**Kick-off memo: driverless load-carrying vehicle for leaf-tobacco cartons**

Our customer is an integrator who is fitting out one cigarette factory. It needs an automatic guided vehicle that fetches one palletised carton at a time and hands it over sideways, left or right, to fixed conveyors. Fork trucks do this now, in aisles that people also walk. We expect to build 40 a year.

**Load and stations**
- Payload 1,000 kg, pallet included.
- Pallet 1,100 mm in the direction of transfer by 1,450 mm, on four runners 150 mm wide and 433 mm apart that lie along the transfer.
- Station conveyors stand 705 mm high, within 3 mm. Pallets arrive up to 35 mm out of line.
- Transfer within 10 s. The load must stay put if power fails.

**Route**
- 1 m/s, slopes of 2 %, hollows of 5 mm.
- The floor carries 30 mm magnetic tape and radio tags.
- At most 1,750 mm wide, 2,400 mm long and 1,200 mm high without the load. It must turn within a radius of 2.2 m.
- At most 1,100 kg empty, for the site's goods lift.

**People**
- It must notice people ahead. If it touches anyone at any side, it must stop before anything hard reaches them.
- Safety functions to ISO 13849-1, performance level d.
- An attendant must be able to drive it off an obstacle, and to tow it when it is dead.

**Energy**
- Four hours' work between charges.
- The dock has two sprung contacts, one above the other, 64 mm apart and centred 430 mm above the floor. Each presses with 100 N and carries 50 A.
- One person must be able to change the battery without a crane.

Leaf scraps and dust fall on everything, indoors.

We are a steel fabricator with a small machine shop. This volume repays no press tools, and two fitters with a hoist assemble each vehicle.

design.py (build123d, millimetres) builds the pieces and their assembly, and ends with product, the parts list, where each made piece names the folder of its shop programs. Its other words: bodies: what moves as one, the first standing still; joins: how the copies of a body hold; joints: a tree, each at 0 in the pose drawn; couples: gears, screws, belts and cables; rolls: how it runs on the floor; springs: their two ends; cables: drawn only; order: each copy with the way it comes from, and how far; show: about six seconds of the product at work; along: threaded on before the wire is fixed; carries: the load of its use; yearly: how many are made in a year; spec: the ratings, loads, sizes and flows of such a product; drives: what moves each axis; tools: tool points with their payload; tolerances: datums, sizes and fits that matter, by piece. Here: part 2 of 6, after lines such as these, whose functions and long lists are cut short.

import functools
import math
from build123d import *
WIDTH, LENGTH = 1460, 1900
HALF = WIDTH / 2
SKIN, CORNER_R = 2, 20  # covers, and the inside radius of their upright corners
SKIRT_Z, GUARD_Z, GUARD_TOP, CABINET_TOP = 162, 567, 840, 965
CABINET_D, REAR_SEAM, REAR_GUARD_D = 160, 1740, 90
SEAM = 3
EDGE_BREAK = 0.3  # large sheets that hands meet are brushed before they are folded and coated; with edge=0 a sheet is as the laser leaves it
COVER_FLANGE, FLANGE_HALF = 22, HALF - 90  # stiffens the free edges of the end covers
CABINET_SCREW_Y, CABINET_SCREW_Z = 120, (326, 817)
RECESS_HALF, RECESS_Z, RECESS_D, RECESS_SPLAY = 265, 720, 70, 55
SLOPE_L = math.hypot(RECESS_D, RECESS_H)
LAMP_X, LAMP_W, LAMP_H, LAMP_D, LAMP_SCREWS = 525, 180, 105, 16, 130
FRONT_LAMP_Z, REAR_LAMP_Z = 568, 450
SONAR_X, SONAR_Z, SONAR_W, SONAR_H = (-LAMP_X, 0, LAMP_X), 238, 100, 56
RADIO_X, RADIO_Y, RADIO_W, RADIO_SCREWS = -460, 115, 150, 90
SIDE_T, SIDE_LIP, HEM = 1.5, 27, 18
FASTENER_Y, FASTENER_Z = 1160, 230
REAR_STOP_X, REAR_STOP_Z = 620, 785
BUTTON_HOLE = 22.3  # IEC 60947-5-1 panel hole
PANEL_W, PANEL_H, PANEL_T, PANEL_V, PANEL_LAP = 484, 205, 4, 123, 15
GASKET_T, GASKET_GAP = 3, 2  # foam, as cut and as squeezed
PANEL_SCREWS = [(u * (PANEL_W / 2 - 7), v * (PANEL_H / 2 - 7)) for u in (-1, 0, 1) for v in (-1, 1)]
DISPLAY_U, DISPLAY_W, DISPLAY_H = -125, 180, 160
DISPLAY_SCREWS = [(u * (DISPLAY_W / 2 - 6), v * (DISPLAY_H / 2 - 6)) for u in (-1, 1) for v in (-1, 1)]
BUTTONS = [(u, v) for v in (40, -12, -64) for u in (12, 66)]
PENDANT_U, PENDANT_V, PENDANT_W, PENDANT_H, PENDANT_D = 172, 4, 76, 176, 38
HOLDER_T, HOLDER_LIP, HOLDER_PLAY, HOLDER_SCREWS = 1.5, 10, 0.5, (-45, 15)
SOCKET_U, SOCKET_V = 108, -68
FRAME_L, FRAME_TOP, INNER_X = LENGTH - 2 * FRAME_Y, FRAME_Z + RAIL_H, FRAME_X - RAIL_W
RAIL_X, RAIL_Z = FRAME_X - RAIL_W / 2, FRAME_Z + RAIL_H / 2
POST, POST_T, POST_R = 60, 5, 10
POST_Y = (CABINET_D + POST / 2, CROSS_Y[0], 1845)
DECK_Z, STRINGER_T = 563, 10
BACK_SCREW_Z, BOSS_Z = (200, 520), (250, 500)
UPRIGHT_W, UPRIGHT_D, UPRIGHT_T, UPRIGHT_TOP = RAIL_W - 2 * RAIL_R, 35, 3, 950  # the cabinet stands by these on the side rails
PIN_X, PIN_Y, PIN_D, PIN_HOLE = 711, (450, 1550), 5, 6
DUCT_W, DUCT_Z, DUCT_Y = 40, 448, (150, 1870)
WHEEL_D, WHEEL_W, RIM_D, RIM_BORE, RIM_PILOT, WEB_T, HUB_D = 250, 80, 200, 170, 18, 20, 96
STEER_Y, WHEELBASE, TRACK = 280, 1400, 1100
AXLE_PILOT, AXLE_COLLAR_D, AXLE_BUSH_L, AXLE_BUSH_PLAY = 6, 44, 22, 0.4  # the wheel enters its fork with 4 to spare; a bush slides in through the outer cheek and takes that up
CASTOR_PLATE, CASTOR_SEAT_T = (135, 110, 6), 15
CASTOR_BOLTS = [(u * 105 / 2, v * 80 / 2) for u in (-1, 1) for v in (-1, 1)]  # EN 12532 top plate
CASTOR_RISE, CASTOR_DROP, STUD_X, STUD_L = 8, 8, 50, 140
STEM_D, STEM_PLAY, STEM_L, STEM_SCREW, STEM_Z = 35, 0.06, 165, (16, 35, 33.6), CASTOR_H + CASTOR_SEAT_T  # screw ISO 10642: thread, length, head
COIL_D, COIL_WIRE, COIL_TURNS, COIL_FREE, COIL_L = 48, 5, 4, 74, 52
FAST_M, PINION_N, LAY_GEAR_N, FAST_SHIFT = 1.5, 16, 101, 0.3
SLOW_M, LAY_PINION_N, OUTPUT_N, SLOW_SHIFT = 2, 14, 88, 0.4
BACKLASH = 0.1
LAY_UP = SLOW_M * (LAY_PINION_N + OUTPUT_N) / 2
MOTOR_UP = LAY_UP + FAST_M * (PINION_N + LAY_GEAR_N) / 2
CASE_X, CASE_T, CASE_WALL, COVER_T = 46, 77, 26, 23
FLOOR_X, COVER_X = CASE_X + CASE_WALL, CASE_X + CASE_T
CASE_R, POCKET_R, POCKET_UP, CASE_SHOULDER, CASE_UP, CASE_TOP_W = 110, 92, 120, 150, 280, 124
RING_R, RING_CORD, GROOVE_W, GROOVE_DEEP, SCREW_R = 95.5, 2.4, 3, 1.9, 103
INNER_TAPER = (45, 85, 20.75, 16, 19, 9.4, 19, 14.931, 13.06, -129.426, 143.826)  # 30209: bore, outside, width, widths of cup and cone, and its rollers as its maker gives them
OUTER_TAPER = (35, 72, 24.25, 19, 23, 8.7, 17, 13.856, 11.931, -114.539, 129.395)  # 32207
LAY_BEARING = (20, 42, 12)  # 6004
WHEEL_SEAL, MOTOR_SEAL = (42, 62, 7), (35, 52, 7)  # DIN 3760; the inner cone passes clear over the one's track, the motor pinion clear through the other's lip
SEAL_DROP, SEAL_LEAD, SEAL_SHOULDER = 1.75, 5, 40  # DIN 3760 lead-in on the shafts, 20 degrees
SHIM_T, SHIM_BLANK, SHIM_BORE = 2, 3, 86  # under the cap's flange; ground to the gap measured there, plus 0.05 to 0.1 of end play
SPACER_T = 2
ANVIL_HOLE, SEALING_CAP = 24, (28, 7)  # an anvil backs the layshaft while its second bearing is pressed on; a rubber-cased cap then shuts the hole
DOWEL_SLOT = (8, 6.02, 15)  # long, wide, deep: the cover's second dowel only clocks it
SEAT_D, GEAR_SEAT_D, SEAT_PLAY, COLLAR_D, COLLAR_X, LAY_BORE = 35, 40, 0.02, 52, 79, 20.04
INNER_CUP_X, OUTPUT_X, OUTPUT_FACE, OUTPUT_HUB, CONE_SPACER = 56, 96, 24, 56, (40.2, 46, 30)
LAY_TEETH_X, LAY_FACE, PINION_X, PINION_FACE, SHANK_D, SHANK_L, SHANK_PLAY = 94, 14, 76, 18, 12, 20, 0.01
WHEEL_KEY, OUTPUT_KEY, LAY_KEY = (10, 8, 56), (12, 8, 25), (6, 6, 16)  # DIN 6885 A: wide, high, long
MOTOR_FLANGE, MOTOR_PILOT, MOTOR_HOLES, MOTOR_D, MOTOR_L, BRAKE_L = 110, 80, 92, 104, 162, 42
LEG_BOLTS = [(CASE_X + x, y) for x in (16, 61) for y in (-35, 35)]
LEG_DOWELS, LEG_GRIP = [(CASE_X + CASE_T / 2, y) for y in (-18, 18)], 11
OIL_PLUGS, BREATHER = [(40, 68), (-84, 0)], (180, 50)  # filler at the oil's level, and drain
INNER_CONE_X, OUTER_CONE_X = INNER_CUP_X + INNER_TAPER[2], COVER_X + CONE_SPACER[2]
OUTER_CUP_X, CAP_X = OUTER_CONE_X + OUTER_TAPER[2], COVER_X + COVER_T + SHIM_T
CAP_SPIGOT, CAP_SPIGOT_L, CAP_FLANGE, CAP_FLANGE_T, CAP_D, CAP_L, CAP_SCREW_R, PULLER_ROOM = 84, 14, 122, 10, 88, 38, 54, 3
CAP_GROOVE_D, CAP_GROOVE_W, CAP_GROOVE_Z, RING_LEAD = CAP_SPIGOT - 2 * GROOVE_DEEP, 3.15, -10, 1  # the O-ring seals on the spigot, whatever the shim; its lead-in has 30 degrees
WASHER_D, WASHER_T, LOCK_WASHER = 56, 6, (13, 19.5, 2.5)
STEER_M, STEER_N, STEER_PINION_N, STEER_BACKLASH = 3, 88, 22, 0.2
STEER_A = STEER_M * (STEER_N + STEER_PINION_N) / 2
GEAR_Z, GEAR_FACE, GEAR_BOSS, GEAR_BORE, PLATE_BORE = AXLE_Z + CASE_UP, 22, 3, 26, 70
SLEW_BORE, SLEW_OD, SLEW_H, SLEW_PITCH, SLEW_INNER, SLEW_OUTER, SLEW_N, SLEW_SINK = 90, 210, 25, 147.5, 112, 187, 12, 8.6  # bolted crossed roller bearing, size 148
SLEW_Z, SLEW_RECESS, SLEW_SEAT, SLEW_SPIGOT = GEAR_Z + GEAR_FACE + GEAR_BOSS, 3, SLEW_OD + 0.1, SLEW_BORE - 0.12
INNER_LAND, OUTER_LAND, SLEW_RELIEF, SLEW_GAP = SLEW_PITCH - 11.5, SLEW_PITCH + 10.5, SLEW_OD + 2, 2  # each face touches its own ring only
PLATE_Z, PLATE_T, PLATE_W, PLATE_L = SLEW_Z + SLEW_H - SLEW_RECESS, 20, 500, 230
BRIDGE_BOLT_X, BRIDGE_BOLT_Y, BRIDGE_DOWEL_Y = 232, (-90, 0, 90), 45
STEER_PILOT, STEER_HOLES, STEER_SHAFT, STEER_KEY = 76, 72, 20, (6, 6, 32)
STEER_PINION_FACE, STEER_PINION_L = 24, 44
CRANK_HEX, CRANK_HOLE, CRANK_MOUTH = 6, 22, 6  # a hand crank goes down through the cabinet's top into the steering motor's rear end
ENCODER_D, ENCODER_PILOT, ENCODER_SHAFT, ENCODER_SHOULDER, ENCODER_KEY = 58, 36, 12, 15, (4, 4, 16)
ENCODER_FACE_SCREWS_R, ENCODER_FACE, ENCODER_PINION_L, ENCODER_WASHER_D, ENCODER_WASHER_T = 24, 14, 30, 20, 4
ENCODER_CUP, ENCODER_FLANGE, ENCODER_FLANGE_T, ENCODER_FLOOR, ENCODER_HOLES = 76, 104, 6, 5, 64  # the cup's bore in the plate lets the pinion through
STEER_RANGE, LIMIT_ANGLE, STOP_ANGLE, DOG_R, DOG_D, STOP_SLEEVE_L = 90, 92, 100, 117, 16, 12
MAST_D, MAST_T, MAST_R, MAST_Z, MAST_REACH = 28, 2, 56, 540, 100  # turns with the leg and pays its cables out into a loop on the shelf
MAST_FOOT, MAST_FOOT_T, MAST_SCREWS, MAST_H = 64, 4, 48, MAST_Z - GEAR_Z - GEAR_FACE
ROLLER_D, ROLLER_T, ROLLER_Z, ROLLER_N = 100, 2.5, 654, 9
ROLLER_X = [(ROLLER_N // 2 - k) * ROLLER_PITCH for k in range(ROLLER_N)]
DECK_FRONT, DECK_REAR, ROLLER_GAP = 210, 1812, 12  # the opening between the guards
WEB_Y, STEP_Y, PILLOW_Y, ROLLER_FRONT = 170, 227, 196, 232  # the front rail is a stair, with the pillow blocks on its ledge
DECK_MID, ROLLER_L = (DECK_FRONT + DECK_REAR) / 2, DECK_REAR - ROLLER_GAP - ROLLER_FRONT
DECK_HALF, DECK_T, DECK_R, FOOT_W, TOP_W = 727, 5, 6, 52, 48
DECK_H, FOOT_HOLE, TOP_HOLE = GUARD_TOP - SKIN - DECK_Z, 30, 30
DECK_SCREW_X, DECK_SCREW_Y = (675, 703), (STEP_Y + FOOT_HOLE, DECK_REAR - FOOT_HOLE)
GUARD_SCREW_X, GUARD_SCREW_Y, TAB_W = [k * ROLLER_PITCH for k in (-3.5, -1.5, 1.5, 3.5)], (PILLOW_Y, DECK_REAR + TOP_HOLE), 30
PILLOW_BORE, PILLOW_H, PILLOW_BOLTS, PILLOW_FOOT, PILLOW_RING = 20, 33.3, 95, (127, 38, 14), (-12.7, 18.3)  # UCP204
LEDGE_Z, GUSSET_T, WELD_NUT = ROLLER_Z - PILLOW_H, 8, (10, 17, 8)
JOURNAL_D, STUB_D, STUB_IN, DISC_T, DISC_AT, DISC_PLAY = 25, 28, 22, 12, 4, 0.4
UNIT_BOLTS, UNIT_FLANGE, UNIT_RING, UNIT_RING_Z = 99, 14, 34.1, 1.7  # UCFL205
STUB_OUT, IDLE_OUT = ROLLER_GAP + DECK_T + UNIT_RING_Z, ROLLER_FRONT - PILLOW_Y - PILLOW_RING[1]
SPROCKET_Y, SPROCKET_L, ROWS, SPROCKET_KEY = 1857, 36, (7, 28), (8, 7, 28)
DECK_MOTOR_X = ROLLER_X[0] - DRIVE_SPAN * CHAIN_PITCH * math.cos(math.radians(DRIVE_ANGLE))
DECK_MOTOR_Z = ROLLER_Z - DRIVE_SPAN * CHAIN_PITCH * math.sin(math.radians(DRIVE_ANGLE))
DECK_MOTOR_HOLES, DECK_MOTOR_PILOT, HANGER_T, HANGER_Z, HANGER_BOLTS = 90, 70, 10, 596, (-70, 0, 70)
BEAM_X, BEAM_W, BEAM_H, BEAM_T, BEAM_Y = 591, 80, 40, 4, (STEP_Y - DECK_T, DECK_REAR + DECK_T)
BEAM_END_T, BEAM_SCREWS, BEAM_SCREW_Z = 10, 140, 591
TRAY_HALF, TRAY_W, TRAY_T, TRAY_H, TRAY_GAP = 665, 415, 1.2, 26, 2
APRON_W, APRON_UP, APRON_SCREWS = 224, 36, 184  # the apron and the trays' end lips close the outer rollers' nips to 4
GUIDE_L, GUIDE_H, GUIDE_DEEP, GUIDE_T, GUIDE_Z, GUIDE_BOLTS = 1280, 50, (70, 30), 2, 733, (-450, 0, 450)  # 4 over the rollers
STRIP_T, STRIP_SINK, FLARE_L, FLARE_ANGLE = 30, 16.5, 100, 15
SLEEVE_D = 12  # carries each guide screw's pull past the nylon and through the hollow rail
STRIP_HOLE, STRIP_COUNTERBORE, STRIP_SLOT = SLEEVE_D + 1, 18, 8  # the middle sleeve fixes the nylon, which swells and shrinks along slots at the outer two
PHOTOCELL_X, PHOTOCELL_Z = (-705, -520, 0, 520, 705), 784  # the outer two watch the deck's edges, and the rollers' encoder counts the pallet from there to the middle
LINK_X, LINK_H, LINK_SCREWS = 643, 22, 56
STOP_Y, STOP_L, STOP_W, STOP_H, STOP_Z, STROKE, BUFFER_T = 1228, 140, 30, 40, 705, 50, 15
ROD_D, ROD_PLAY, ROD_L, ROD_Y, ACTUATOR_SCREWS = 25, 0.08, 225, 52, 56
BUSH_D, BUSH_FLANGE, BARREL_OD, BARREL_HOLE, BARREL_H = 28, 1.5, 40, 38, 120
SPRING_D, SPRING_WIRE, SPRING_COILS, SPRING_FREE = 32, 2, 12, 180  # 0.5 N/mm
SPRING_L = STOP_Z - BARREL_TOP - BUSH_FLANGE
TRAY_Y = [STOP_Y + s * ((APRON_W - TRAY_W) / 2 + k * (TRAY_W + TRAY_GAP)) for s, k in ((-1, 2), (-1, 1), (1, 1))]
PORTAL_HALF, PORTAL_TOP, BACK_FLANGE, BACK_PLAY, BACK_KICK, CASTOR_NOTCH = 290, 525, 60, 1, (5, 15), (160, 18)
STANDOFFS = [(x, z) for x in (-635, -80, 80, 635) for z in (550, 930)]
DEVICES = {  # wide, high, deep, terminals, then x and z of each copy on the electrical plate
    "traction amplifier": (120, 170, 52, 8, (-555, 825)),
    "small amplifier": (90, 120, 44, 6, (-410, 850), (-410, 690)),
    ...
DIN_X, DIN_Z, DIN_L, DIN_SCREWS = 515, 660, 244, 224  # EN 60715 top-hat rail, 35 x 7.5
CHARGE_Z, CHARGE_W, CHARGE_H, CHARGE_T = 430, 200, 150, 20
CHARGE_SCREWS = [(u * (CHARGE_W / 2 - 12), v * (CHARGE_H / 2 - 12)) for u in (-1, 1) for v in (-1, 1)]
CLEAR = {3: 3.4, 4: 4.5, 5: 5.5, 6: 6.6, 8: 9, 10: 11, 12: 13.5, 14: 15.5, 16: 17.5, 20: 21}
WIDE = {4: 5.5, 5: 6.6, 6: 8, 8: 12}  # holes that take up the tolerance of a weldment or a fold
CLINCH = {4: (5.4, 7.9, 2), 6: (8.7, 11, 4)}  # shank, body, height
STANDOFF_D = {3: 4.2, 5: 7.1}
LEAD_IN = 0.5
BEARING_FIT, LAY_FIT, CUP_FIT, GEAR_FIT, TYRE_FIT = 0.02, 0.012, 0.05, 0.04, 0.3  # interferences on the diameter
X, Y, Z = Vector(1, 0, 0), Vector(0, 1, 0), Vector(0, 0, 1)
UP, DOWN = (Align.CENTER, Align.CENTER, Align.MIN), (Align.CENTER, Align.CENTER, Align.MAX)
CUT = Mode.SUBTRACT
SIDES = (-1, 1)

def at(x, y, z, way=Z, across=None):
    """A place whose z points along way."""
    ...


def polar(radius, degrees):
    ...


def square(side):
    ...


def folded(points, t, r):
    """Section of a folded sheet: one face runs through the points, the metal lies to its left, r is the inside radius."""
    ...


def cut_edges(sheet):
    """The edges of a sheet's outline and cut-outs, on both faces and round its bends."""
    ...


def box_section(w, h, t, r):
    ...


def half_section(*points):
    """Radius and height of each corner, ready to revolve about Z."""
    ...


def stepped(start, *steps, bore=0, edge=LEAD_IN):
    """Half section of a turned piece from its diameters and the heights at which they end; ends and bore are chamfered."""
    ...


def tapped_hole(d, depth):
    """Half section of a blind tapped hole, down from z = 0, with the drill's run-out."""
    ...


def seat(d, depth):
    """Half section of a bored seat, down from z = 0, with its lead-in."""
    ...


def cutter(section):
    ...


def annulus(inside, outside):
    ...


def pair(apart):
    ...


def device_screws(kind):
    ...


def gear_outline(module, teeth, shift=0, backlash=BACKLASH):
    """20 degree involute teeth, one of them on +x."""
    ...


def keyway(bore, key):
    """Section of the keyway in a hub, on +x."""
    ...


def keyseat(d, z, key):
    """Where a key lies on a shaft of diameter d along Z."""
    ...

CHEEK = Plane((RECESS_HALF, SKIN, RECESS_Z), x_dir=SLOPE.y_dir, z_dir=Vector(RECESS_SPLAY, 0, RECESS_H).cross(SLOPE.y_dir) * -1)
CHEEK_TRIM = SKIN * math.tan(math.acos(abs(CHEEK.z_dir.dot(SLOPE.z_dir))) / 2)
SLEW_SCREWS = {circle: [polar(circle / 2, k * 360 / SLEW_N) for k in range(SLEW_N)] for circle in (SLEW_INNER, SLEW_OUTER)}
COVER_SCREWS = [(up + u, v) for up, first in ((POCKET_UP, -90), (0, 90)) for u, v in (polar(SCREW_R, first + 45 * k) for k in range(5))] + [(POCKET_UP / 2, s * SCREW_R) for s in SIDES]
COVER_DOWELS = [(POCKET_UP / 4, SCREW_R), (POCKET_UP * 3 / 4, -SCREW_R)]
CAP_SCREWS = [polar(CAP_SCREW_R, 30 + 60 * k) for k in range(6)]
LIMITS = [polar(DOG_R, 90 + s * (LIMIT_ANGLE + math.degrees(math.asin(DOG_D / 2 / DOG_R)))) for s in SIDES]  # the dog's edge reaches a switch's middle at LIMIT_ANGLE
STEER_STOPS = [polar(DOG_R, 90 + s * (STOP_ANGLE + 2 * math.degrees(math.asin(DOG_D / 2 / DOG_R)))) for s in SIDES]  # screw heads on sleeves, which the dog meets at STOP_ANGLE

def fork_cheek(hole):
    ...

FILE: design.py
def make_outer_fork_cheek():
    return fork_cheek(AXLE_COLLAR_D + AXLE_BUSH_PLAY)


def make_castor_seat():
    """Carries the castor under its stem; the stop stud also keeps it from turning."""
    with BuildPart() as plate:
        with BuildSketch():
            RectangleRounded(*CASTOR_PLATE[:2], 10)
            with Locations(*CASTOR_BOLTS):
                Circle(10 / 2, mode=CUT)  # M10
            with Locations((STUD_X, 0)):
                Circle(12 / 2, mode=CUT)  # M12
        extrude(amount=CASTOR_SEAT_T)
        with Locations(at(0, 0, 0, -Z)):
            CounterSinkHole(CLEAR[STEM_SCREW[0]] / 2, STEM_SCREW[2] / 2, counter_sink_angle=90)
    return plate.part


def make_castor_stem():
    with BuildPart() as stem:
        revolve(stepped(0, (STEM_D - STEM_PLAY, STEM_L), edge=1), Axis.Z)
        with Locations(at(0, 0, 0, -Z)):
            add(cutter(tapped_hole(STEM_SCREW[0], 26)), mode=CUT)
    return stem.part


def make_castor_spring():
    with BuildPart() as spring:
        Cylinder(COIL_D / 2, COIL_L, align=UP)
        Hole(COIL_D / 2 - COIL_WIRE)
    return spring.part


# ---------------------------------------------------------------- traction gearbox: z lies along the axle, x points up

def oval(radius):
    with BuildSketch() as plan:
        with Locations((POCKET_UP / 2, 0)):
            SlotCenterToCenter(POCKET_UP, 2 * radius)
    return plan.sketch


def case_outline():
    with BuildSketch() as plan:
        with BuildLine():
            Polyline((0, -CASE_R), (CASE_SHOULDER, -CASE_R), (CASE_UP, -CASE_TOP_W / 2), (CASE_UP, CASE_TOP_W / 2), (CASE_SHOULDER, CASE_R), (0, CASE_R))
            ThreePointArc((0, CASE_R), (-CASE_R, 0), (0, -CASE_R))
        make_face()
        fillet(plan.vertices().group_by(Axis.X)[1], 60)
        fillet(plan.vertices().group_by(Axis.X)[-1], 6)
    return plan.sketch


CASE_SEATS = [(0, INNER_TAPER[1] - CUP_FIT, FLOOR_X - INNER_CUP_X), (LAY_UP, LAY_BEARING[1], LAY_BEARING[2])]  # height, diameter, depth
COVER_SEAT = LAY_BEARING[2] + 0.2
RELIEF, PILOT_DEEP = 8, 4


def make_gear_case():
    with BuildPart() as case:
        extrude(case_outline(), CASE_T)
        extrude(Plane.XY.offset(CASE_WALL) * oval(POCKET_R), CASE_T, mode=CUT)
        with BuildSketch(Plane.XY.offset(CASE_T)):  # O-ring groove
            add(oval(RING_R + GROOVE_W / 2))
            add(oval(RING_R - GROOVE_W / 2), mode=CUT)
        extrude(amount=-GROOVE_DEEP, mode=CUT)
        for up, d, depth in CASE_SEATS:
            with Locations((up, 0, CASE_WALL)):
                add(cutter(seat(d, depth)), mode=CUT)
        with Locations((0, 0, INNER_CUP_X - CASE_X)):
            Cylinder((INNER_TAPER[1] - RELIEF) / 2, PULLER_ROOM, align=DOWN, mode=CUT)  # DIN 5418 shoulder of the 30209: room for its cage and a puller's claws
        with Locations((LAY_UP, 0, CASE_WALL)):
            Cylinder((LAY_BEARING[1] - RELIEF) / 2, LAY_BEARING[2] + 2, align=DOWN, mode=CUT)
        for up, z, d, depth in ((0, 0, WHEEL_SEAL[1], CASE_WALL), (LAY_UP, 0, *SEALING_CAP), (MOTOR_UP, 0, MOTOR_PILOT, PILOT_DEEP), (MOTOR_UP, PILOT_DEEP, *MOTOR_SEAL[1:])):
            with Locations(at(up, 0, z, -Z)):
                add(cutter(seat(d, depth)), mode=CUT)
        with Locations((MOTOR_UP, 0)):
            Hole(SEAL_SHOULDER / 2)
        with Locations((LAY_UP, 0)):
            Hole(ANVIL_HOLE / 2)
        with Locations(*[at(MOTOR_UP + u, v, 0, -Z) for u, v in square(MOTOR_HOLES)]):
            add(cutter(tapped_hole(8, 16)), mode=CUT)
        with Locations(*[(u, v, CASE_T) for u, v in COVER_SCREWS]):
            add(cutter(tapped_hole(6, 14)), mode=CUT)
        with Locations(*[(u, v, CASE_T) for u, v in COVER_DOWELS]):
            Cylinder(6 / 2, 11, align=DOWN, mode=CUT)
        with Locations(*[at(CASE_UP, y, x - CASE_X, X) for x, y in LEG_BOLTS]):
            add(cutter(tapped_hole(10, 22)), mode=CUT)
        with Locations(*[at(CASE_UP, y, x - CASE_X, X) for x, y in LEG_DOWELS]):
            Cylinder(8 / 2, 16, align=DOWN, mode=CUT)
    return case.part


def dowel_slot():
    """Round the cover's second dowel; it points at the first."""
    (x0, y0), (x1, y1) = COVER_DOWELS
    with BuildSketch() as slot:
        with Locations((x1, y1)):
            SlotOverall(*DOWEL_SLOT[:2], rotation=math.degrees(math.atan2(y1 - y0, x1 - x0)))
    return slot.sketch


def make_gear_cover():
    with BuildPart() as cover:
        extrude(oval(CASE_R), COVER_T)
        with Locations(at(LAY_UP, 0, 0, -Z)):
            add(cutter(seat(LAY_BEARING[1], COVER_SEAT)), mode=CUT)
            Cylinder((LAY_BEARING[1] - RELIEF) / 2, COVER_SEAT + 1.5, align=DOWN, mode=CUT)
        with Locations((0, 0, COVER_T)):
            Hole(CAP_SPIGOT / 2)
            Cone(CAP_SPIGOT / 2, CAP_SPIGOT / 2 + RING_LEAD, RING_LEAD / math.tan(math.radians(30)), align=DOWN, mode=CUT)
            with Locations(*CAP_SCREWS):
                add(cutter(tapped_hole(6, 15)), mode=CUT)
        with Locations(*COVER_SCREWS):
            Hole(CLEAR[6] / 2)
        with Locations(COVER_DOWELS[0]):
            Hole(6 / 2)
        extrude(dowel_slot(), DOWEL_SLOT[2], mode=CUT)
        with Locations(*OIL_PLUGS, BREATHER):
            Hole(10 / 2)  # M10
    return cover.part


def make_bearing_cap():
    """Carries the outer cup well out from the inner one, against the overhung wheel's moment; a puller's claws find room behind the cup. z = 0 on the shim."""
    floor, bore = OUTER_CUP_X - CAP_X, OUTER_TAPER[1]
    mouth = floor - OUTER_TAPER[3] - 2
    with BuildPart() as cap:
        revolve(stepped(-CAP_SPIGOT_L, (CAP_SPIGOT - SEAT_PLAY, 0), (CAP_FLANGE, CAP_FLANGE_T), (CAP_D, CAP_L), edge=1), Axis.Z)
        r, wide, relief = (bore - CUP_FIT) / 2, bore / 2 + LEAD_IN, (bore - RELIEF) / 2
        revolve(half_section((0, -CAP_SPIGOT_L), (wide, -CAP_SPIGOT_L), (wide, mouth), (r, mouth + 1.5), (r, floor), (relief, floor), (relief, floor + PULLER_ROOM), (0, floor + PULLER_ROOM)), Axis.Z, mode=CUT)
        extrude(Plane.XY.offset(CAP_GROOVE_Z) * annulus(CAP_GROOVE_D, CAP_D), CAP_GROOVE_W, mode=CUT)  # O-ring groove
        with Locations(*CAP_SCREWS):
            Hole(CLEAR[6] / 2)
    return cap.part


def make_shim():
    with BuildPart() as shim:
        with BuildSketch():
            add(annulus(SHIM_BORE, CAP_FLANGE))
            with Locations(*CAP_SCREWS):
                Circle(CLEAR[6] / 2, mode=CUT)
        extrude(amount=SHIM_T)
    return shim.part


WHEEL_KEY_X, OUTPUT_KEY_X, LAY_KEY_X = 0, (OUTPUT_X + COVER_X) / 2, (FLOOR_X + SPACER_T + LAY_TEETH_X) / 2
SHAFT_START = 2 - WHEEL_W / 2


def lead_in(d, z, drop, length):
    """Half section of what a cone takes off the edge of diameter d at z; the cone rises along length."""
    return half_section((d / 2 - drop, z), (d / 2 + 1, z), (d / 2 + 1, z + length), (d / 2, z + length))


def make_wheel_shaft():
    cone_seat, track_end = INNER_TAPER[0] + BEARING_FIT, CASE_X + WHEEL_SEAL[2]
    with BuildPart() as shaft:
        revolve(stepped(SHAFT_START, (SEAT_D - SEAT_PLAY, WHEEL_W / 2), (WHEEL_SEAL[0], track_end + LEAD_IN), (cone_seat, INNER_CONE_X), (COLLAR_D, COLLAR_X), (GEAR_SEAT_D + 6, OUTPUT_X),
                        (GEAR_SEAT_D + GEAR_FIT, COVER_X + 2), (GEAR_SEAT_D - 0.4, OUTER_CONE_X - 1), (OUTER_TAPER[0] + BEARING_FIT, OUTER_CUP_X)), Axis.Z)
        for edge in ((WHEEL_SEAL[0], WHEEL_W / 2, SEAL_DROP, SEAL_LEAD), (cone_seat, track_end + LEAD_IN, 0.6, 2), (GEAR_SEAT_D + GEAR_FIT, COVER_X + 2, 0.2 + GEAR_FIT / 2, -2)):
            revolve(lead_in(*edge), Axis.Z, mode=CUT)
        for d, z, key in ((SEAT_D, WHEEL_KEY_X, WHEEL_KEY), (GEAR_SEAT_D, OUTPUT_KEY_X, OUTPUT_KEY)):
            with BuildSketch(keyseat(d, z, key)):
                SlotOverall(key[2], key[0])
            extrude(amount=key[1], mode=CUT)
        with Locations(at(0, 0, SHAFT_START, -Z)):
            add(cutter(tapped_hole(12, 26)), mode=CUT)
    return shaft.part


def make_end_washer():
    with BuildPart() as washer:
        with BuildSketch():
            Circle(WASHER_D / 2)
            Circle(CLEAR[12] / 2, mode=CUT)
        extrude(amount=WASHER_T)
    return washer.part


def hub_gear(module, teeth, shift, face, hub, length, bore, key=None, backlash=BACKLASH):
    """Teeth from z = 0 to face, the hub on to length."""
    with BuildPart() as gear:
        extrude(gear_outline(module, teeth, shift, backlash), face, dir=Z)
        Cylinder(hub / 2, length, align=UP)
        Hole(bore / 2)
        chamfer(gear.edges().filter_by(GeomType.CIRCLE).group_by(SortBy.RADIUS)[0], LEAD_IN)
        if key:
            extrude(keyway(bore, key), length, mode=CUT)
    return gear.part


def make_output_gear():
    return hub_gear(SLOW_M, OUTPUT_N, -SLOW_SHIFT, OUTPUT_FACE, OUTPUT_HUB, COVER_X - OUTPUT_X, GEAR_SEAT_D, OUTPUT_KEY)


def make_lay_gear():
    return hub_gear(FAST_M, LAY_GEAR_N, -FAST_SHIFT, LAY_FACE, 36, LAY_TEETH_X - FLOOR_X - SPACER_T, LAY_BORE, LAY_KEY)


def make_layshaft():
    bore, _, width = LAY_BEARING
    with BuildPart() as shaft:
        revolve(stepped(FLOOR_X - width, (bore + LAY_FIT, LAY_TEETH_X), (bore + 4, COVER_X), (bore + LAY_FIT, COVER_X + width)), Axis.Z)
        extrude(Pos(0, 0, LAY_TEETH_X) * gear_outline(SLOW_M, LAY_PINION_N, SLOW_SHIFT), COVER_X - 1 - LAY_TEETH_X, dir=Z)
        with BuildSketch(keyseat(bore, LAY_KEY_X, LAY_KEY)):
            SlotOverall(LAY_KEY[2], LAY_KEY[0])
        extrude(amount=LAY_KEY[1], mode=CUT)
    return shaft.part


def make_motor_pinion():
    with BuildPart() as pinion:
        revolve(stepped(-SHANK_L, (SHANK_D - SHANK_PLAY, 2)), Axis.Z)  # pinned in the motor's hollow shaft
        extrude(gear_outline(FAST_M, PINION_N, FAST_SHIFT), PINION_FACE, dir=Z)
        with Locations(at(0, 0, -SHANK_L / 2, X)):
            Hole(3 / 2)
    return pinion.part


# ---------------------------------------------------------------- steering

def make_steering_gear():
    top = GEAR_FACE + GEAR_BOSS
    with BuildPart() as gear:
        extrude(gear_outline(STEER_M, STEER_N, 0, STEER_BACKLASH), GEAR_FACE, dir=Z)
        Hole(GEAR_BORE / 2)
        chamfer(gear.edges().filter_by(GeomType.CIRCLE).group_by(SortBy.RADIUS)[0], 2)  # the cables pass here
        land, r, lip = OUTER_LAND / 2, SLEW_SEAT / 2, top + SLEW_RECESS  # seat of the bearing's outer ring
        revolve(half_section((land, GEAR_FACE), (r + 3, GEAR_FACE), (r + 3, lip), (r + LEAD_IN, lip), (r, lip - LEAD_IN), (r, top), (land, top)), Axis.Z)
        with Locations(*SLEW_SCREWS[SLEW_OUTER]):
            Hole(8 / 2)  # M8
        with Locations(*[(x, y, lip) for x, y in LEG_BOLTS]):
            CounterBoreHole(CLEAR[10] / 2, 18 / 2, lip - LEG_GRIP)
        with Locations(*LEG_DOWELS):
            Hole(8 / 2)
        with Locations((0, DOG_R)):
            Hole(10 / 2)  # M10, for the dog
        with Locations(*pair(MAST_SCREWS)):
            Hole(5 / 2)  # M5
    return gear.part


def make_cable_mast():
    with BuildPart() as mast:
        with BuildLine(Plane.YZ):
            FilletPolyline((0, 0), (0, MAST_H), (MAST_REACH, MAST_H), radius=MAST_R)
        with BuildSketch():
            add(annulus(MAST_D - 2 * MAST_T, MAST_D))
        sweep()
    return mast.part


def make_mast_foot():
    with BuildPart() as foot:
        with BuildSketch():
            add(annulus(MAST_D + 0.2, MAST_FOOT))
            with Locations(*pair(MAST_SCREWS)):
                Circle(CLEAR[5] / 2, mode=CUT)
        extrude(amount=MAST_FOOT_T)
    return foot.part


def make_steering_pinion():
    with BuildPart() as pinion:
        add(hub_gear(STEER_M, STEER_PINION_N, 0, STEER_PINION_FACE, 44, STEER_PINION_L, STEER_SHAFT, STEER_KEY, STEER_BACKLASH))
        with Locations(at(0, 0, STEER_PINION_L - 9, X)):
            Cylinder(5 / 2, 30, align=UP, mode=CUT)  # M5, on the key
    return pinion.part


def make_encoder_pinion():
    """Keyed, and screwed against the shaft's shoulder: it can neither slip nor drop."""
    return hub_gear(STEER_M, STEER_PINION_N, 0, ENCODER_FACE, 30, ENCODER_PINION_L, ENCODER_SHAFT, ENCODER_KEY, STEER_BACKLASH)


def make_encoder_washer():
    with BuildPart() as washer:
        with BuildSketch():
            Circle(ENCODER_WASHER_D / 2)
            Circle(CLEAR[5] / 2, mode=CUT)
        extrude(amount=ENCODER_WASHER_T)
    return washer.part


ENCODER_FACE_SCREWS = [polar(ENCODER_FACE_SCREWS_R, 90 + 120 * k) for k in range(3)]


def make_encoder_flange():
    """A cup that sinks the encoder into the plate, and lifts out with it and its pinion. z = 0 on the plate's top."""
    with BuildPart() as cup:
        revolve(stepped(-PLATE_T, (ENCODER_CUP - 0.05, 0), (ENCODER_FLANGE, ENCODER_FLANGE_T), bore=ENCODER_PILOT), Axis.Z)
        with Locations((0, 0, ENCODER_FLANGE_T)):
            add(cutter(seat(ENCODER_D + 2, ENCODER_FLANGE_T + PLATE_T - ENCODER_FLOOR)), mode=CUT)
        with Locations(*square(ENCODER_HOLES)):
            Hole(CLEAR[5] / 2)
        with Locations(*ENCODER_FACE_SCREWS):
            Hole(CLEAR[4] / 2)
    return cup.part


def plate_outline():
    w, l, nose = PLATE_W / 2, PLATE_L / 2, STEER_A + 50
    with BuildSketch() as plan:
        Polygon(*[(s * x, s * y) for s in SIDES for x, y in ((w, -l), (w, l), (140, l), (55, nose), (-55, nose), (-140, l))], align=None)
        fillet(plan.vertices(), 15)
    return plan.sketch


BRIDGE_BOLTS = [(s * BRIDGE_BOLT_X, y) for s in SIDES for y in BRIDGE_BOLT_Y]
BRIDGE_DOWELS = [(s * BRIDGE_BOLT_X, s * BRIDGE_DOWEL_Y) for s in SIDES]
PILOTS = [("motor pilot", (0, -STEER_A, 0), STEER_PILOT), ("encoder pilot", (0, STEER_A, 0), ENCODER_CUP)]
STEER_SCREWS = [(u, v - STEER_A) for u, v in square(STEER_HOLES)]
ENCODER_SCREWS = [(u, v + STEER_A) for u, v in square(ENCODER_HOLES)]


def make_steering_plate():
    """Spigot, seat, pilots and the faces round them are masked and stay bare."""
    with BuildPart() as plate:
        extrude(plate_outline(), PLATE_T, dir=Z)
        Hole(PLATE_BORE / 2)
        extrude(annulus(SLEW_SPIGOT, SLEW_RELIEF), SLEW_RECESS, mode=CUT)  # seat and spigot of the bearing's inner ring
        extrude(annulus(INNER_LAND, SLEW_RELIEF), SLEW_RECESS + SLEW_GAP, mode=CUT)
        for _, (x, y, _), d in PILOTS:
            with Locations((x, y, PLATE_T)):
                add(cutter(seat(d, PLATE_T)), mode=CUT)
        for spots, d in ((BRIDGE_BOLTS, CLEAR[12]), (BRIDGE_DOWELS, 8), (SLEW_SCREWS[SLEW_INNER], CLEAR[8]), (STEER_SCREWS, 6), (ENCODER_SCREWS, 5), (LIMITS, 12.5), (STEER_STOPS, 10)):
            with Locations(*spots):
                Hole(d / 2)
    return plate.part


# ---------------------------------------------------------------- roller deck

BEAM_HOLES = [s * BEAM_X + u for s in SIDES for u, _ in pair(BEAM_SCREWS)]
PILLOW_HOLES = [(x + u, PILLOW_Y) for x in ROLLER_X for u, _ in pair(PILLOW_BOLTS)]


def web_holes(*more):
    """What both rails' webs have, for the beams and the guide's M8 screws, and more: x, z and diameter of each."""
    with BuildSketch(Plane.XZ) as holes:
        for x, z, d in (*((x, BEAM_SCREW_Z, CLEAR[12]) for x in BEAM_HOLES), *((x, GUIDE_Z, 8) for x in GUIDE_BOLTS), *more):
            with Locations((x, z)):
                Circle(d / 2)
    return holes.sketch


def make_front_deck_rail(edge=EDGE_BREAK):
    """Open over the pillow blocks, so that each roller swings up and out alone; the guard lies on four tabs between them."""
    top, ledge, web, step = DECK_Z + DECK_H, LEDGE_Z - DECK_T, WEB_Y - DECK_T, STEP_Y - DECK_T
    with BuildPart() as rail:
        with BuildSketch(Plane.YZ):
            add(folded([(DECK_FRONT - SEAM, top), (web, top), (web, ledge), (step, ledge), (step, DECK_Z), (STEP_Y + FOOT_W, DECK_Z)], DECK_T, DECK_R))
        extrude(amount=DECK_HALF, both=True)
        with BuildSketch(Plane.XY.offset(top)):
            Rectangle(WIDTH, 2 * DECK_FRONT)
            with Locations(*[(x, 0) for x in GUARD_SCREW_X]):
                Rectangle(TAB_W, 2 * DECK_FRONT, mode=CUT)
        extrude(amount=-TAB_W, mode=CUT)
        extrude(web_holes(), STEP_Y, dir=Y, mode=CUT)
        with Locations(*[(s * x, DECK_SCREW_Y[0]) for s in SIDES for x in DECK_SCREW_X]):
            Hole(CLEAR[8] / 2)
        with Locations(*PILLOW_HOLES):
            Hole(CLEAR[10] / 2)
        with Locations(*[(x, GUARD_SCREW_Y[0], top) for x in GUARD_SCREW_X]):
            Hole(5 / 2, DECK_T)  # M5
        if edge:
            chamfer(cut_edges(rail.part), edge)
    return rail.part


def make_deck_gusset():
    """Props the front rail's ledge over a post"""
    with BuildPart() as gusset:
        with BuildSketch() as outline:
            Rectangle(STEP_Y - DECK_T - WEB_Y, LEDGE_Z - DECK_T - DECK_Z, align=Align.MIN)
            chamfer(outline.vertices().group_by(Axis.X)[-1], DECK_R + 2)
        extrude(amount=GUSSET_T / 2, both=True)
    return gusset.part


def make_rear_deck_rail(edge=EDGE_BREAK):
    """A Z section; the foot lies under the rollers."""
    top, web = DECK_Z + DECK_H - DECK_T, DECK_REAR + DECK_T
    holes = [*((x, ROLLER_Z, 40) for x in ROLLER_X), *((x + u, ROLLER_Z, CLEAR[14]) for x in ROLLER_X for u, _ in pair(UNIT_BOLTS)),
             *((x, PHOTOCELL_Z, 18.5) for x in PHOTOCELL_X), *((DECK_MOTOR_X + x, HANGER_Z, CLEAR[10]) for x in HANGER_BOLTS)]
    with BuildPart() as rail:
        with BuildSketch(Plane.YZ):
            add(folded([(DECK_REAR - FOOT_W, DECK_Z), (web, DECK_Z), (web, top), (DECK_REAR + TOP_W, top)], DECK_T, DECK_R))
        extrude(amount=DECK_HALF, both=True)
        extrude(web_holes(*holes), web, dir=Y, mode=CUT)
        with Locations(*[(s * x, DECK_SCREW_Y[1]) for s in SIDES for x in DECK_SCREW_X]):
            Hole(CLEAR[8] / 2)
        with Locations(*[(x, GUARD_SCREW_Y[1]) for x in GUARD_SCREW_X]):
            Hole(5 / 2)  # M5
        if edge:
            chamfer(cut_edges(rail.part), edge)
    return rail.part


def make_deck_beam():  # the origin lies on the stop's axis, in the beam's middle
    with BuildPart() as beam:
        extrude(Plane.XZ.offset(STOP_Y - BEAM_Y[1]) * box_section(BEAM_W, BEAM_H, BEAM_T, 2 * BEAM_T), BEAM_Y[1] - BEAM_Y[0])
        Hole(16 / 2)
        with GridLocations(0, 2 * ROD_Y, 1, 2):
            Hole(BARREL_HOLE / 2)
        with Locations(*[(0, y - STOP_Y) for y in TRAY_Y], *[(0, s * APRON_SCREWS / 2) for s in SIDES]):
            Cylinder(4 / 2, BEAM_H, align=UP, mode=CUT)  # M4
        with Locations(*pair(ACTUATOR_SCREWS)):
            Cylinder(4 / 2, BEAM_H, align=DOWN, mode=CUT)  # M4
    return beam.part


def make_beam_end():
    """Passes the stop's twist on to a rail's web; the origin lies on the beam's top"""
    narrow, wide, high = BEAM_W / 2 + 8, BEAM_SCREWS / 2 + 18, BEAM_SCREW_Z - DECK_Z
    half = [(narrow, -BEAM_H - 8), (narrow, -8), (wide, high - 12), (wide, high + 17)]
    with BuildPart() as plate:
        with BuildSketch():
            Polygon(*half, *[(-x, z) for x, z in half[::-1]], align=None)
            with Locations(*[(u, high) for u, _ in pair(BEAM_SCREWS)]):
                Circle(12 / 2, mode=CUT)  # M12
        extrude(amount=BEAM_END_T)
    return plate.part


def make_stop_barrel():
    """Goes up through the beam to its shoulder; welded, and then bored for a bush at each end"""
    with BuildPart() as barrel:
        revolve(stepped(-BARREL_H, (BARREL_OD, -(BARREL_H + BEAM_H) / 2), (BARREL_HOLE - 0.2, 0)), Axis.Z)
        Hole(BUSH_D / 2)
    return barrel.part


def make_debris_tray(edge=EDGE_BREAK):
    """Slides out sideways once a side cover is off."""
    w, l, lip, notch = TRAY_HALF, TRAY_W / 2, APRON_UP + TRAY_T, 4
    with BuildPart() as tray:
        extrude(Plane.XZ * folded([(-w, lip), (-w, 0), (w, 0), (w, lip)], TRAY_T, TRAY_T), l - notch, both=True)
        extrude(Plane.YZ * folded([(-l, TRAY_H), (-l, 0), (l, 0), (l, TRAY_H)], TRAY_T, TRAY_T), w - notch, both=True)
        with Locations(*pair(2 * BEAM_X)):
            Hole(WIDE[4] / 2)
        if edge:
            chamfer(cut_edges(tray.part), edge)
    return tray.part


def make_stop_apron(edge=EDGE_BREAK):
    """Roofs the stops' guides and the station links, and is brushed off into the trays"""
    w, top = APRON_W / 2, APRON_UP + TRAY_T
    with BuildPart() as apron:
        extrude(Plane.YZ * folded([(w, 0), (w, top), (-w, top), (-w, 0)], TRAY_T, TRAY_T), TRAY_HALF, both=True)
        with Locations(*pair(2 * BEAM_X)):
            Hole(18 / 2)
        for x, y, d in ((BEAM_X, 2 * ROD_Y, BARREL_HOLE + 5), (BEAM_X, APRON_SCREWS, WIDE[4]), (LINK_X, LINK_SCREWS, CLEAR[4])):
            with GridLocations(2 * x, y, 2, 2):
                Hole(d / 2)
        if edge:
            chamfer(cut_edges(apron.part), edge)
    return apron.part


def make_roller_tube():
    with BuildPart() as tube:
        Cylinder(ROLLER_D / 2, ROLLER_L)
        Hole(ROLLER_D / 2 - ROLLER_T)
    return tube.part


def make_roller_disc():  # welded while a jig centres tube and stub
    with BuildPart() as disc:
        with BuildSketch():
            Circle((ROLLER_D - DISC_PLAY) / 2 - ROLLER_T)
            Circle(STUB_D / 2 + 0.2, mode=CUT)
            with Locations((30, 0)):
                Circle(3, mode=CUT)  # vent
        extrude(amount=DISC_T)
    return disc.part

def make_idle_stub():  # z = 0 at the tube's end
    with BuildPart() as stub:
        revolve(stepped(-STUB_IN, (STUB_D, IDLE_OUT), (PILLOW_BORE - 0.01, ROLLER_FRONT - PILLOW_Y - PILLOW_RING[0] + 1)), Axis.Z)
    return stub.part


SPROCKET_AT = SPROCKET_Y - DECK_REAR + ROLLER_GAP


def make_drive_stub():
    with BuildPart() as stub:
        revolve(stepped(-STUB_IN, (STUB_D, STUB_OUT), (JOURNAL_D - 0.01, SPROCKET_AT + SPROCKET_L)), Axis.Z)
        with BuildSketch(keyseat(JOURNAL_D, SPROCKET_AT + SPROCKET_L / 2, SPROCKET_KEY)):
            SlotOverall(SPROCKET_KEY[2], SPROCKET_KEY[0])
        extrude(amount=SPROCKET_KEY[1], mode=CUT)
    return stub.part


def make_motor_hanger():
    high, w = HANGER_Z - DECK_MOTOR_Z, HANGER_BOLTS[-1] + 25
    with BuildPart() as plate:
        with BuildSketch() as outline:
            Polygon((-62, -62), (62, -62), (w, high + 19), (-w, high + 19), align=None)
            fillet(outline.vertices(), 10)
            Circle(DECK_MOTOR_PILOT / 2 + 0.2, mode=CUT)
            with Locations(*square(DECK_MOTOR_HOLES)):
                Circle(CLEAR[8] / 2, mode=CUT)
            with Locations(*[(x, high) for x in HANGER_BOLTS]):
                SlotCenterToCenter(10, CLEAR[10], rotation=90, mode=CUT)  # takes up the chain's slack
        extrude(amount=HANGER_T)
    return plate.part


def make_guide_rail(deep):
    with BuildPart() as rail:
        extrude(Plane.YZ * box_section(deep, GUIDE_H, GUIDE_T, 2 * GUIDE_T), GUIDE_L / 2, both=True)
        with Locations(*[at(x, 0, 0, Y) for x in GUIDE_BOLTS]):
            Hole(CLEAR[8] / 2)
            Cylinder((SLEEVE_D + 0.5) / 2, deep, align=UP, mode=CUT)
    return rail.part


FLARE = FLARE_L * math.tan(math.radians(FLARE_ANGLE))


def strip_slot(x, wide):
    with BuildSketch(Plane.XZ.offset(-STRIP_T)) as slot:
        with Locations((x, 0)):
            SlotCenterToCenter(STRIP_SLOT, wide)
    return slot.sketch


def make_guide_strip():
    """Its flared ends lead in a pallet that comes up to 40 aside."""
    half = [(GUIDE_L / 2, 0), (GUIDE_L / 2, STRIP_T - FLARE), (GUIDE_L / 2 - FLARE_L, STRIP_T)]
    with BuildPart() as strip:
        with BuildSketch():
            Polygon(*half, *[(-x, y) for x, y in half[::-1]], align=None)
        extrude(amount=GUIDE_H / 2, both=True)
        with Locations(at(GUIDE_BOLTS[1], STRIP_T, 0, Y)):
            CounterBoreHole(STRIP_HOLE / 2, STRIP_COUNTERBORE / 2, STRIP_SINK)
        for x in GUIDE_BOLTS[::2]:
            extrude(strip_slot(x, STRIP_COUNTERBORE), STRIP_SINK, mode=CUT)
            extrude(strip_slot(x, STRIP_HOLE), STRIP_T, mode=CUT)
    return strip.part


def make_stop_bar():
    with BuildPart() as bar:
        Box(STOP_W, STOP_L, STOP_H)
        with Locations(*[(0, y, STOP_H / 2) for y in (-ROD_Y, 0, ROD_Y)]):
            CounterBoreHole(CLEAR[8] / 2, 15 / 2, 12)
    return bar.part


def make_stop_rod():
    with BuildPart() as rod:
        revolve(stepped(-ROD_L, (ROD_D - ROD_PLAY, 0), edge=1), Axis.Z)
        add(cutter(tapped_hole(8, 16)), mode=CUT)
    return rod.part


def make_stop_spring():
    with BuildPart() as spring:
        Cylinder(SPRING_D / 2, SPRING_L, align=UP)
        Hole(SPRING_D / 2 - SPRING_WIRE)
    return spring.part


# ---------------------------------------------------------------- covers: the origin lies on the floor under the middle of the outer face, y points inward

def flanged(plan, low, high, edges, way=1):
    """An upright cover from its plan; at the heights in edges a flange is folded along way times y, between two reliefs."""
    with BuildPart() as cover:
        extrude(Plane.XY.offset(low) * plan, high - low, dir=Z)
        for z in edges:
            up = 1 if z == low else -1
            with Locations((0, 0, z)):
                Box(2 * (FLANGE_HALF + SKIN), 4 * SKIN, 5 * SKIN, mode=CUT)
            extrude(Plane.YZ * folded([(0, z + up * 5 * SKIN), (0, z), (way * COVER_FLANGE, z)][::up * way], SKIN, SKIN), FLANGE_HALF, both=True)
    return cover.part


def wrap(depth):
    """Plan of a cover that turns both corners of the body."""
    return folded([(-HALF, depth), (-HALF, 0), (HALF, 0), (HALF, depth)], SKIN, CORNER_R)


def lid(depth):
    with BuildSketch() as plan:
        Rectangle(WIDTH, depth, align=(Align.CENTER, Align.MIN))
        fillet(plan.vertices().group_by(Axis.Y)[0], CORNER_R + SKIN)
    return plan.sketch


def lamp_holes(lamp_z):
    """What the lamps and the ultrasonic sensors need in an end cover."""
    with BuildSketch(Plane.XZ) as holes:
        for s in SIDES:
            with Locations((s * LAMP_X, lamp_z)):
                Circle(14 / 2)
                with GridLocations(LAMP_SCREWS, 0, 2, 1):
                    Circle(CLEAR[5] / 2)
        with Locations(*[(x, SONAR_Z) for x in SONAR_X]):
            Circle(BUTTON_HOLE / 2)
    return holes.sketch


def make_cabinet_shell(edge=EDGE_BREAK):
    top, wide = CABINET_TOP - SKIN, RECESS_HALF + RECESS_SPLAY
    with BuildPart() as shell:
        add(flanged(wrap(CABINET_D), SKIRT_Z, top, [SKIRT_Z]))
        with BuildSketch(Plane.XZ):
            Polygon((-RECESS_HALF, RECESS_Z), (RECESS_HALF, RECESS_Z), (wide, top), (-wide, top), align=None)
        extrude(amount=-SKIN, mode=CUT)
        extrude(lamp_holes(FRONT_LAMP_Z), SKIN, dir=Y, mode=CUT)
        with Locations(*[at(0, CABINET_SCREW_Y, z, X) for z in CABINET_SCREW_Z]):
            Hole(WIDE[6] / 2)
        if edge:
            chamfer(cut_edges(shell.part), edge)
    return shell.part


def make_cabinet_top(edge=EDGE_BREAK):
    wide = RECESS_HALF + RECESS_SPLAY * (1 + SKIN / RECESS_D)
    with BuildPart() as top:
        with BuildSketch():
            add(lid(CABINET_D))
            Polygon((-wide, 0), (wide, 0), (RECESS_HALF, RECESS_D + SKIN), (-RECESS_HALF, RECESS_D + SKIN), align=None, mode=CUT)
            with Locations((0, STEER_Y - STEER_A)):
                Circle(CRANK_HOLE / 2, mode=CUT)  # over the steering motor, for its hand crank
            with Locations((RADIO_X, RADIO_Y)):
                Circle(14 / 2, mode=CUT)
                with GridLocations(RADIO_SCREWS, 0, 2, 1):
                    Circle(CLEAR[5] / 2, mode=CUT)
        extrude(amount=SKIN)
        if edge:
            chamfer(cut_edges(top.part), edge)
    return top.part


def make_panel_slope(edge=EDGE_BREAK):
    with BuildPart() as slope:
        with BuildSketch():
            Rectangle(2 * (RECESS_HALF - CHEEK_TRIM), SLOPE_L, align=(Align.CENTER, Align.MIN))
            with Locations((0, PANEL_V)):
                RectangleRounded(PANEL_W - 2 * PANEL_LAP, PANEL_H - 2 * PANEL_LAP, 4, mode=CUT)
                with Locations(*PANEL_SCREWS):
                    Circle(CLINCH[4][0] / 2, mode=CUT)
        extrude(amount=SKIN)
        if edge:
            chamfer(cut_edges(slope.part), edge)
    return slope.part


def make_recess_cheek():
    corner = CHEEK.to_local_coords(Vector(RECESS_HALF + RECESS_SPLAY, SKIN, CABINET_TOP - SKIN))
    with BuildPart() as cheek:
        with BuildSketch():
            Polygon((0, 0), (SLOPE_L, 0), (corner.X, corner.Y), align=None)
            Rectangle(3 * SLOPE_L, 2 * CHEEK_TRIM, mode=CUT)
        extrude(amount=SKIN / 2, both=True)
    return cheek.part


def make_cabinet_back(edge=EDGE_BREAK):
    w, top = HALF - SKIN - BACK_PLAY, CABINET_TOP - SKIN - BACK_PLAY
    half = [(w - BACK_KICK[0], -BACK_FLANGE - BACK_KICK[1]), (w, -BACK_FLANGE), (w, 0)]  # the flanges' edges turn in, and lead the shell on
    with BuildPart() as back:
        add(flanged(folded([*half, *[(-x, y) for x, y in half[::-1]]], SKIN, SKIN), SKIRT_Z, top, [top], way=-1))
        with BuildSketch(Plane.XZ):
            with Locations((0, SKIRT_Z)):
                RectangleRounded(2 * PORTAL_HALF, 2 * (PORTAL_TOP - SKIRT_Z), 20)
            with Locations(*[(s * (INNER_X - DUCT_W / 2), DUCT_Z + DUCT_W / 2) for s in SIDES]):
                RectangleRounded(DUCT_W + 6, DUCT_W + 6, 3)
            with Locations(*[(s * TRACK / 2, SKIRT_Z) for s in SIDES]):
                RectangleRounded(CASTOR_NOTCH[0], 2 * CASTOR_NOTCH[1], 6)
            with Locations(*[(s * RAIL_X, z) for s in SIDES for z in BACK_SCREW_Z]):
                Circle(WIDE[8] / 2)
            with Locations(*STANDOFFS):
                Circle(STANDOFF_D[5] / 2)
        extrude(amount=SKIN, mode=CUT)
        with Locations(*[at(0, CABINET_SCREW_Y - CABINET_D, z, X) for z in CABINET_SCREW_Z]):
            Hole(CLINCH[6][0] / 2)
        if edge:
            chamfer(cut_edges(back.part), edge)
    return back.part


def make_cabinet_upright():
    """Welded to the cabinet's back; stands on a side rail and is screwed to the post there, whose seam is ground flush for it"""
    w = UPRIGHT_W / 2
    with BuildPart() as upright:
        extrude(Plane.XY.offset(FRAME_TOP) * folded([(w, -UPRIGHT_D), (w, 0), (-w, 0), (-w, -UPRIGHT_D)], UPRIGHT_T, UPRIGHT_T), UPRIGHT_TOP - FRAME_TOP, dir=Z)
        with Locations(*[at(0, 0, z, Y) for z in BACK_SCREW_Z]):
            Hole(WIDE[8] / 2)
    return upright.part


def make_left_cover(edge=EDGE_BREAK):
    """The origin lies on the floor under the outer face; x points inward."""
    front, lip, top = CABINET_D + SEAM, STEP_Y + FOOT_W + 6, DECK_Z + SIDE_T
    with BuildPart() as cover:
        with BuildSketch(Plane.XZ.offset(-REAR_SEAM)):
            add(folded([(SIDE_LIP, top), (0, top), (0, SKIRT_Z), (HEM, SKIRT_Z)], SIDE_T, SIDE_T))
        extrude(amount=REAR_SEAM - front)
        with Locations((0, lip, top - 2.5 * SIDE_T)):
            Box(3 * SIDE_LIP, lip, 10, align=(Align.CENTER, Align.MAX, Align.MIN), mode=CUT)  # clears the deck rail
        with Locations(*[(0, y, SKIRT_Z + 2.5 * SIDE_T) for y in POST_Y[:2]]):
            Box(3 * HEM, POST + 10, 10, align=DOWN, mode=CUT)  # clears the posts
        with Locations(*[(HALF - PIN_X, y, top) for y in PIN_Y]):
            Cylinder(PIN_D / 2, 10, mode=CUT)
        with Locations(at(0, FASTENER_Y, FASTENER_Z, X)):
            Hole(WIDE[8] / 2)
        if edge:
            chamfer(cut_edges(cover.part), edge)
    return cover.part


def make_right_cover(edge=EDGE_BREAK):
    with BuildPart() as cover:
        add(make_left_cover(edge))
        mirror(about=Plane.YZ, mode=Mode.REPLACE)
    return cover.part


def make_rear_cover(edge=EDGE_BREAK):
    edges = SKIRT_Z, DECK_Z - 1
    with BuildPart() as cover:
        add(flanged(wrap(LENGTH - REAR_SEAM - SEAM), *edges, edges))
        extrude(lamp_holes(REAR_LAMP_Z), SKIN, dir=Y, mode=CUT)
        with BuildSketch(Plane.XZ):
            with Locations((0, CHARGE_Z)):
                RectangleRounded(CHARGE_W - 50, CHARGE_H - 40, 8)
                with Locations(*CHARGE_SCREWS):
                    Circle(CLEAR[5] / 2)
        extrude(amount=-SKIN, mode=CUT)
        with Locations(*[at(0, LENGTH - POST_Y[2], z, X) for z in BOSS_Z]):
            Hole(WIDE[6] / 2)
        if edge:
            chamfer(cut_edges(cover.part), edge)
    return cover.part


def make_rear_guard(edge=EDGE_BREAK):
    with BuildPart() as guard:
        add(flanged(wrap(REAR_GUARD_D), GUARD_Z, GUARD_TOP - SKIN, [GUARD_Z]))
        with Locations(at(-REAR_STOP_X, 0, REAR_STOP_Z, Y)):
            Hole(BUTTON_HOLE / 2)
        if edge:
            chamfer(cut_edges(guard.part), edge)
    return guard.part


def make_rear_guard_top(edge=EDGE_BREAK):
    with BuildPart() as top:
        with BuildSketch():
            add(lid(REAR_GUARD_D))
            with Locations(*[(x, LENGTH - GUARD_SCREW_Y[1]) for x in GUARD_SCREW_X]):
                Circle(WIDE[5] / 2, mode=CUT)
        extrude(amount=SKIN)
        if edge:
            chamfer(cut_edges(top.part), edge)
    return top.part


def make_front_guard(edge=EDGE_BREAK):
    with BuildPart() as guard:
        with BuildSketch(Plane.XZ):
            add(folded([(HALF, GUARD_Z), (HALF, GUARD_TOP), (-HALF, GUARD_TOP), (-HALF, GUARD_Z)], SKIN, 1))
        extrude(amount=DECK_FRONT - CABINET_D - SEAM)
        with Locations(*[(x, GUARD_SCREW_Y[0] - DECK_FRONT, GUARD_TOP) for x in GUARD_SCREW_X]):
            Hole(WIDE[5] / 2)
        if edge:
            chamfer(cut_edges(guard.part), edge)
    return guard.part


# ---------------------------------------------------------------- operator panel and electrics

def panel_outline():
    with BuildSketch() as outline:
        RectangleRounded(PANEL_W, PANEL_H, 3)
        with Locations(*PANEL_SCREWS):
            Circle(CLEAR[4] / 2, mode=CUT)
    return outline.sketch


def make_operator_panel(edge=EDGE_BREAK):
    with BuildPart() as panel:
        with BuildSketch():
            add(panel_outline())
            with Locations((DISPLAY_U, 0)):
                RectangleRounded(DISPLAY_W - 22, DISPLAY_H - 22, 2, mode=CUT)
                with Locations(*DISPLAY_SCREWS):
                    Circle(4 / 2, mode=CUT)  # M4
            with Locations(*BUTTONS, (SOCKET_U, SOCKET_V)):
                Circle(BUTTON_HOLE / 2, mode=CUT)
            with Locations(*[(PENDANT_U, PENDANT_V + v) for v in HOLDER_SCREWS]):
                Circle(4 / 2, mode=CUT)  # M4
        extrude(amount=PANEL_T)
        if edge:
            chamfer(cut_edges(panel.part), edge)
    return panel.part


def make_panel_gasket():
    with BuildPart() as gasket:
        with BuildSketch():
            add(panel_outline())
            RectangleRounded(PANEL_W - 2 * PANEL_LAP, PANEL_H - 2 * PANEL_LAP, 4, mode=CUT)
        extrude(amount=GASKET_T)
    return gasket.part


def make_pendant_holder():
    w, low, t = PENDANT_W / 2 + HOLDER_T + HOLDER_PLAY, -PENDANT_H / 2 - HOLDER_T, HOLDER_T
    high = PENDANT_D + 2 * (t + HOLDER_PLAY)  # two lips hold the pendant, which drops in from above
    with BuildPart() as holder:
        with BuildSketch(Plane.XZ.offset(-low - 5)):
            add(folded([(HOLDER_LIP - w, high), (-w, high), (-w, 0), (w, 0), (w, high), (w - HOLDER_LIP, high)], t, t))
        extrude(amount=-110)
        extrude(Plane.YZ * folded([(low, PENDANT_D), (low, 0), (0, 0)], t, t), w - 5, both=True)
        with BuildSketch(Plane.XZ.offset(-low)):  # the pendant's cable drops through here
            with Locations((0, PENDANT_D)):
                SlotCenterToCenter(PENDANT_D - 4, 16, rotation=90)
        extrude(amount=-t, mode=CUT)
        with Locations(*[(0, v) for v in HOLDER_SCREWS]):
            Hole(CLEAR[4] / 2)
    return holder.part


DEVICE_SCREWS = [(x + u, z + v) for kind, row in DEVICES.items() for x, z in row[4:] for u, v in device_screws(kind)]
DIN_HOLES = [(DIN_X + s * DIN_SCREWS / 2, DIN_Z) for s in SIDES]
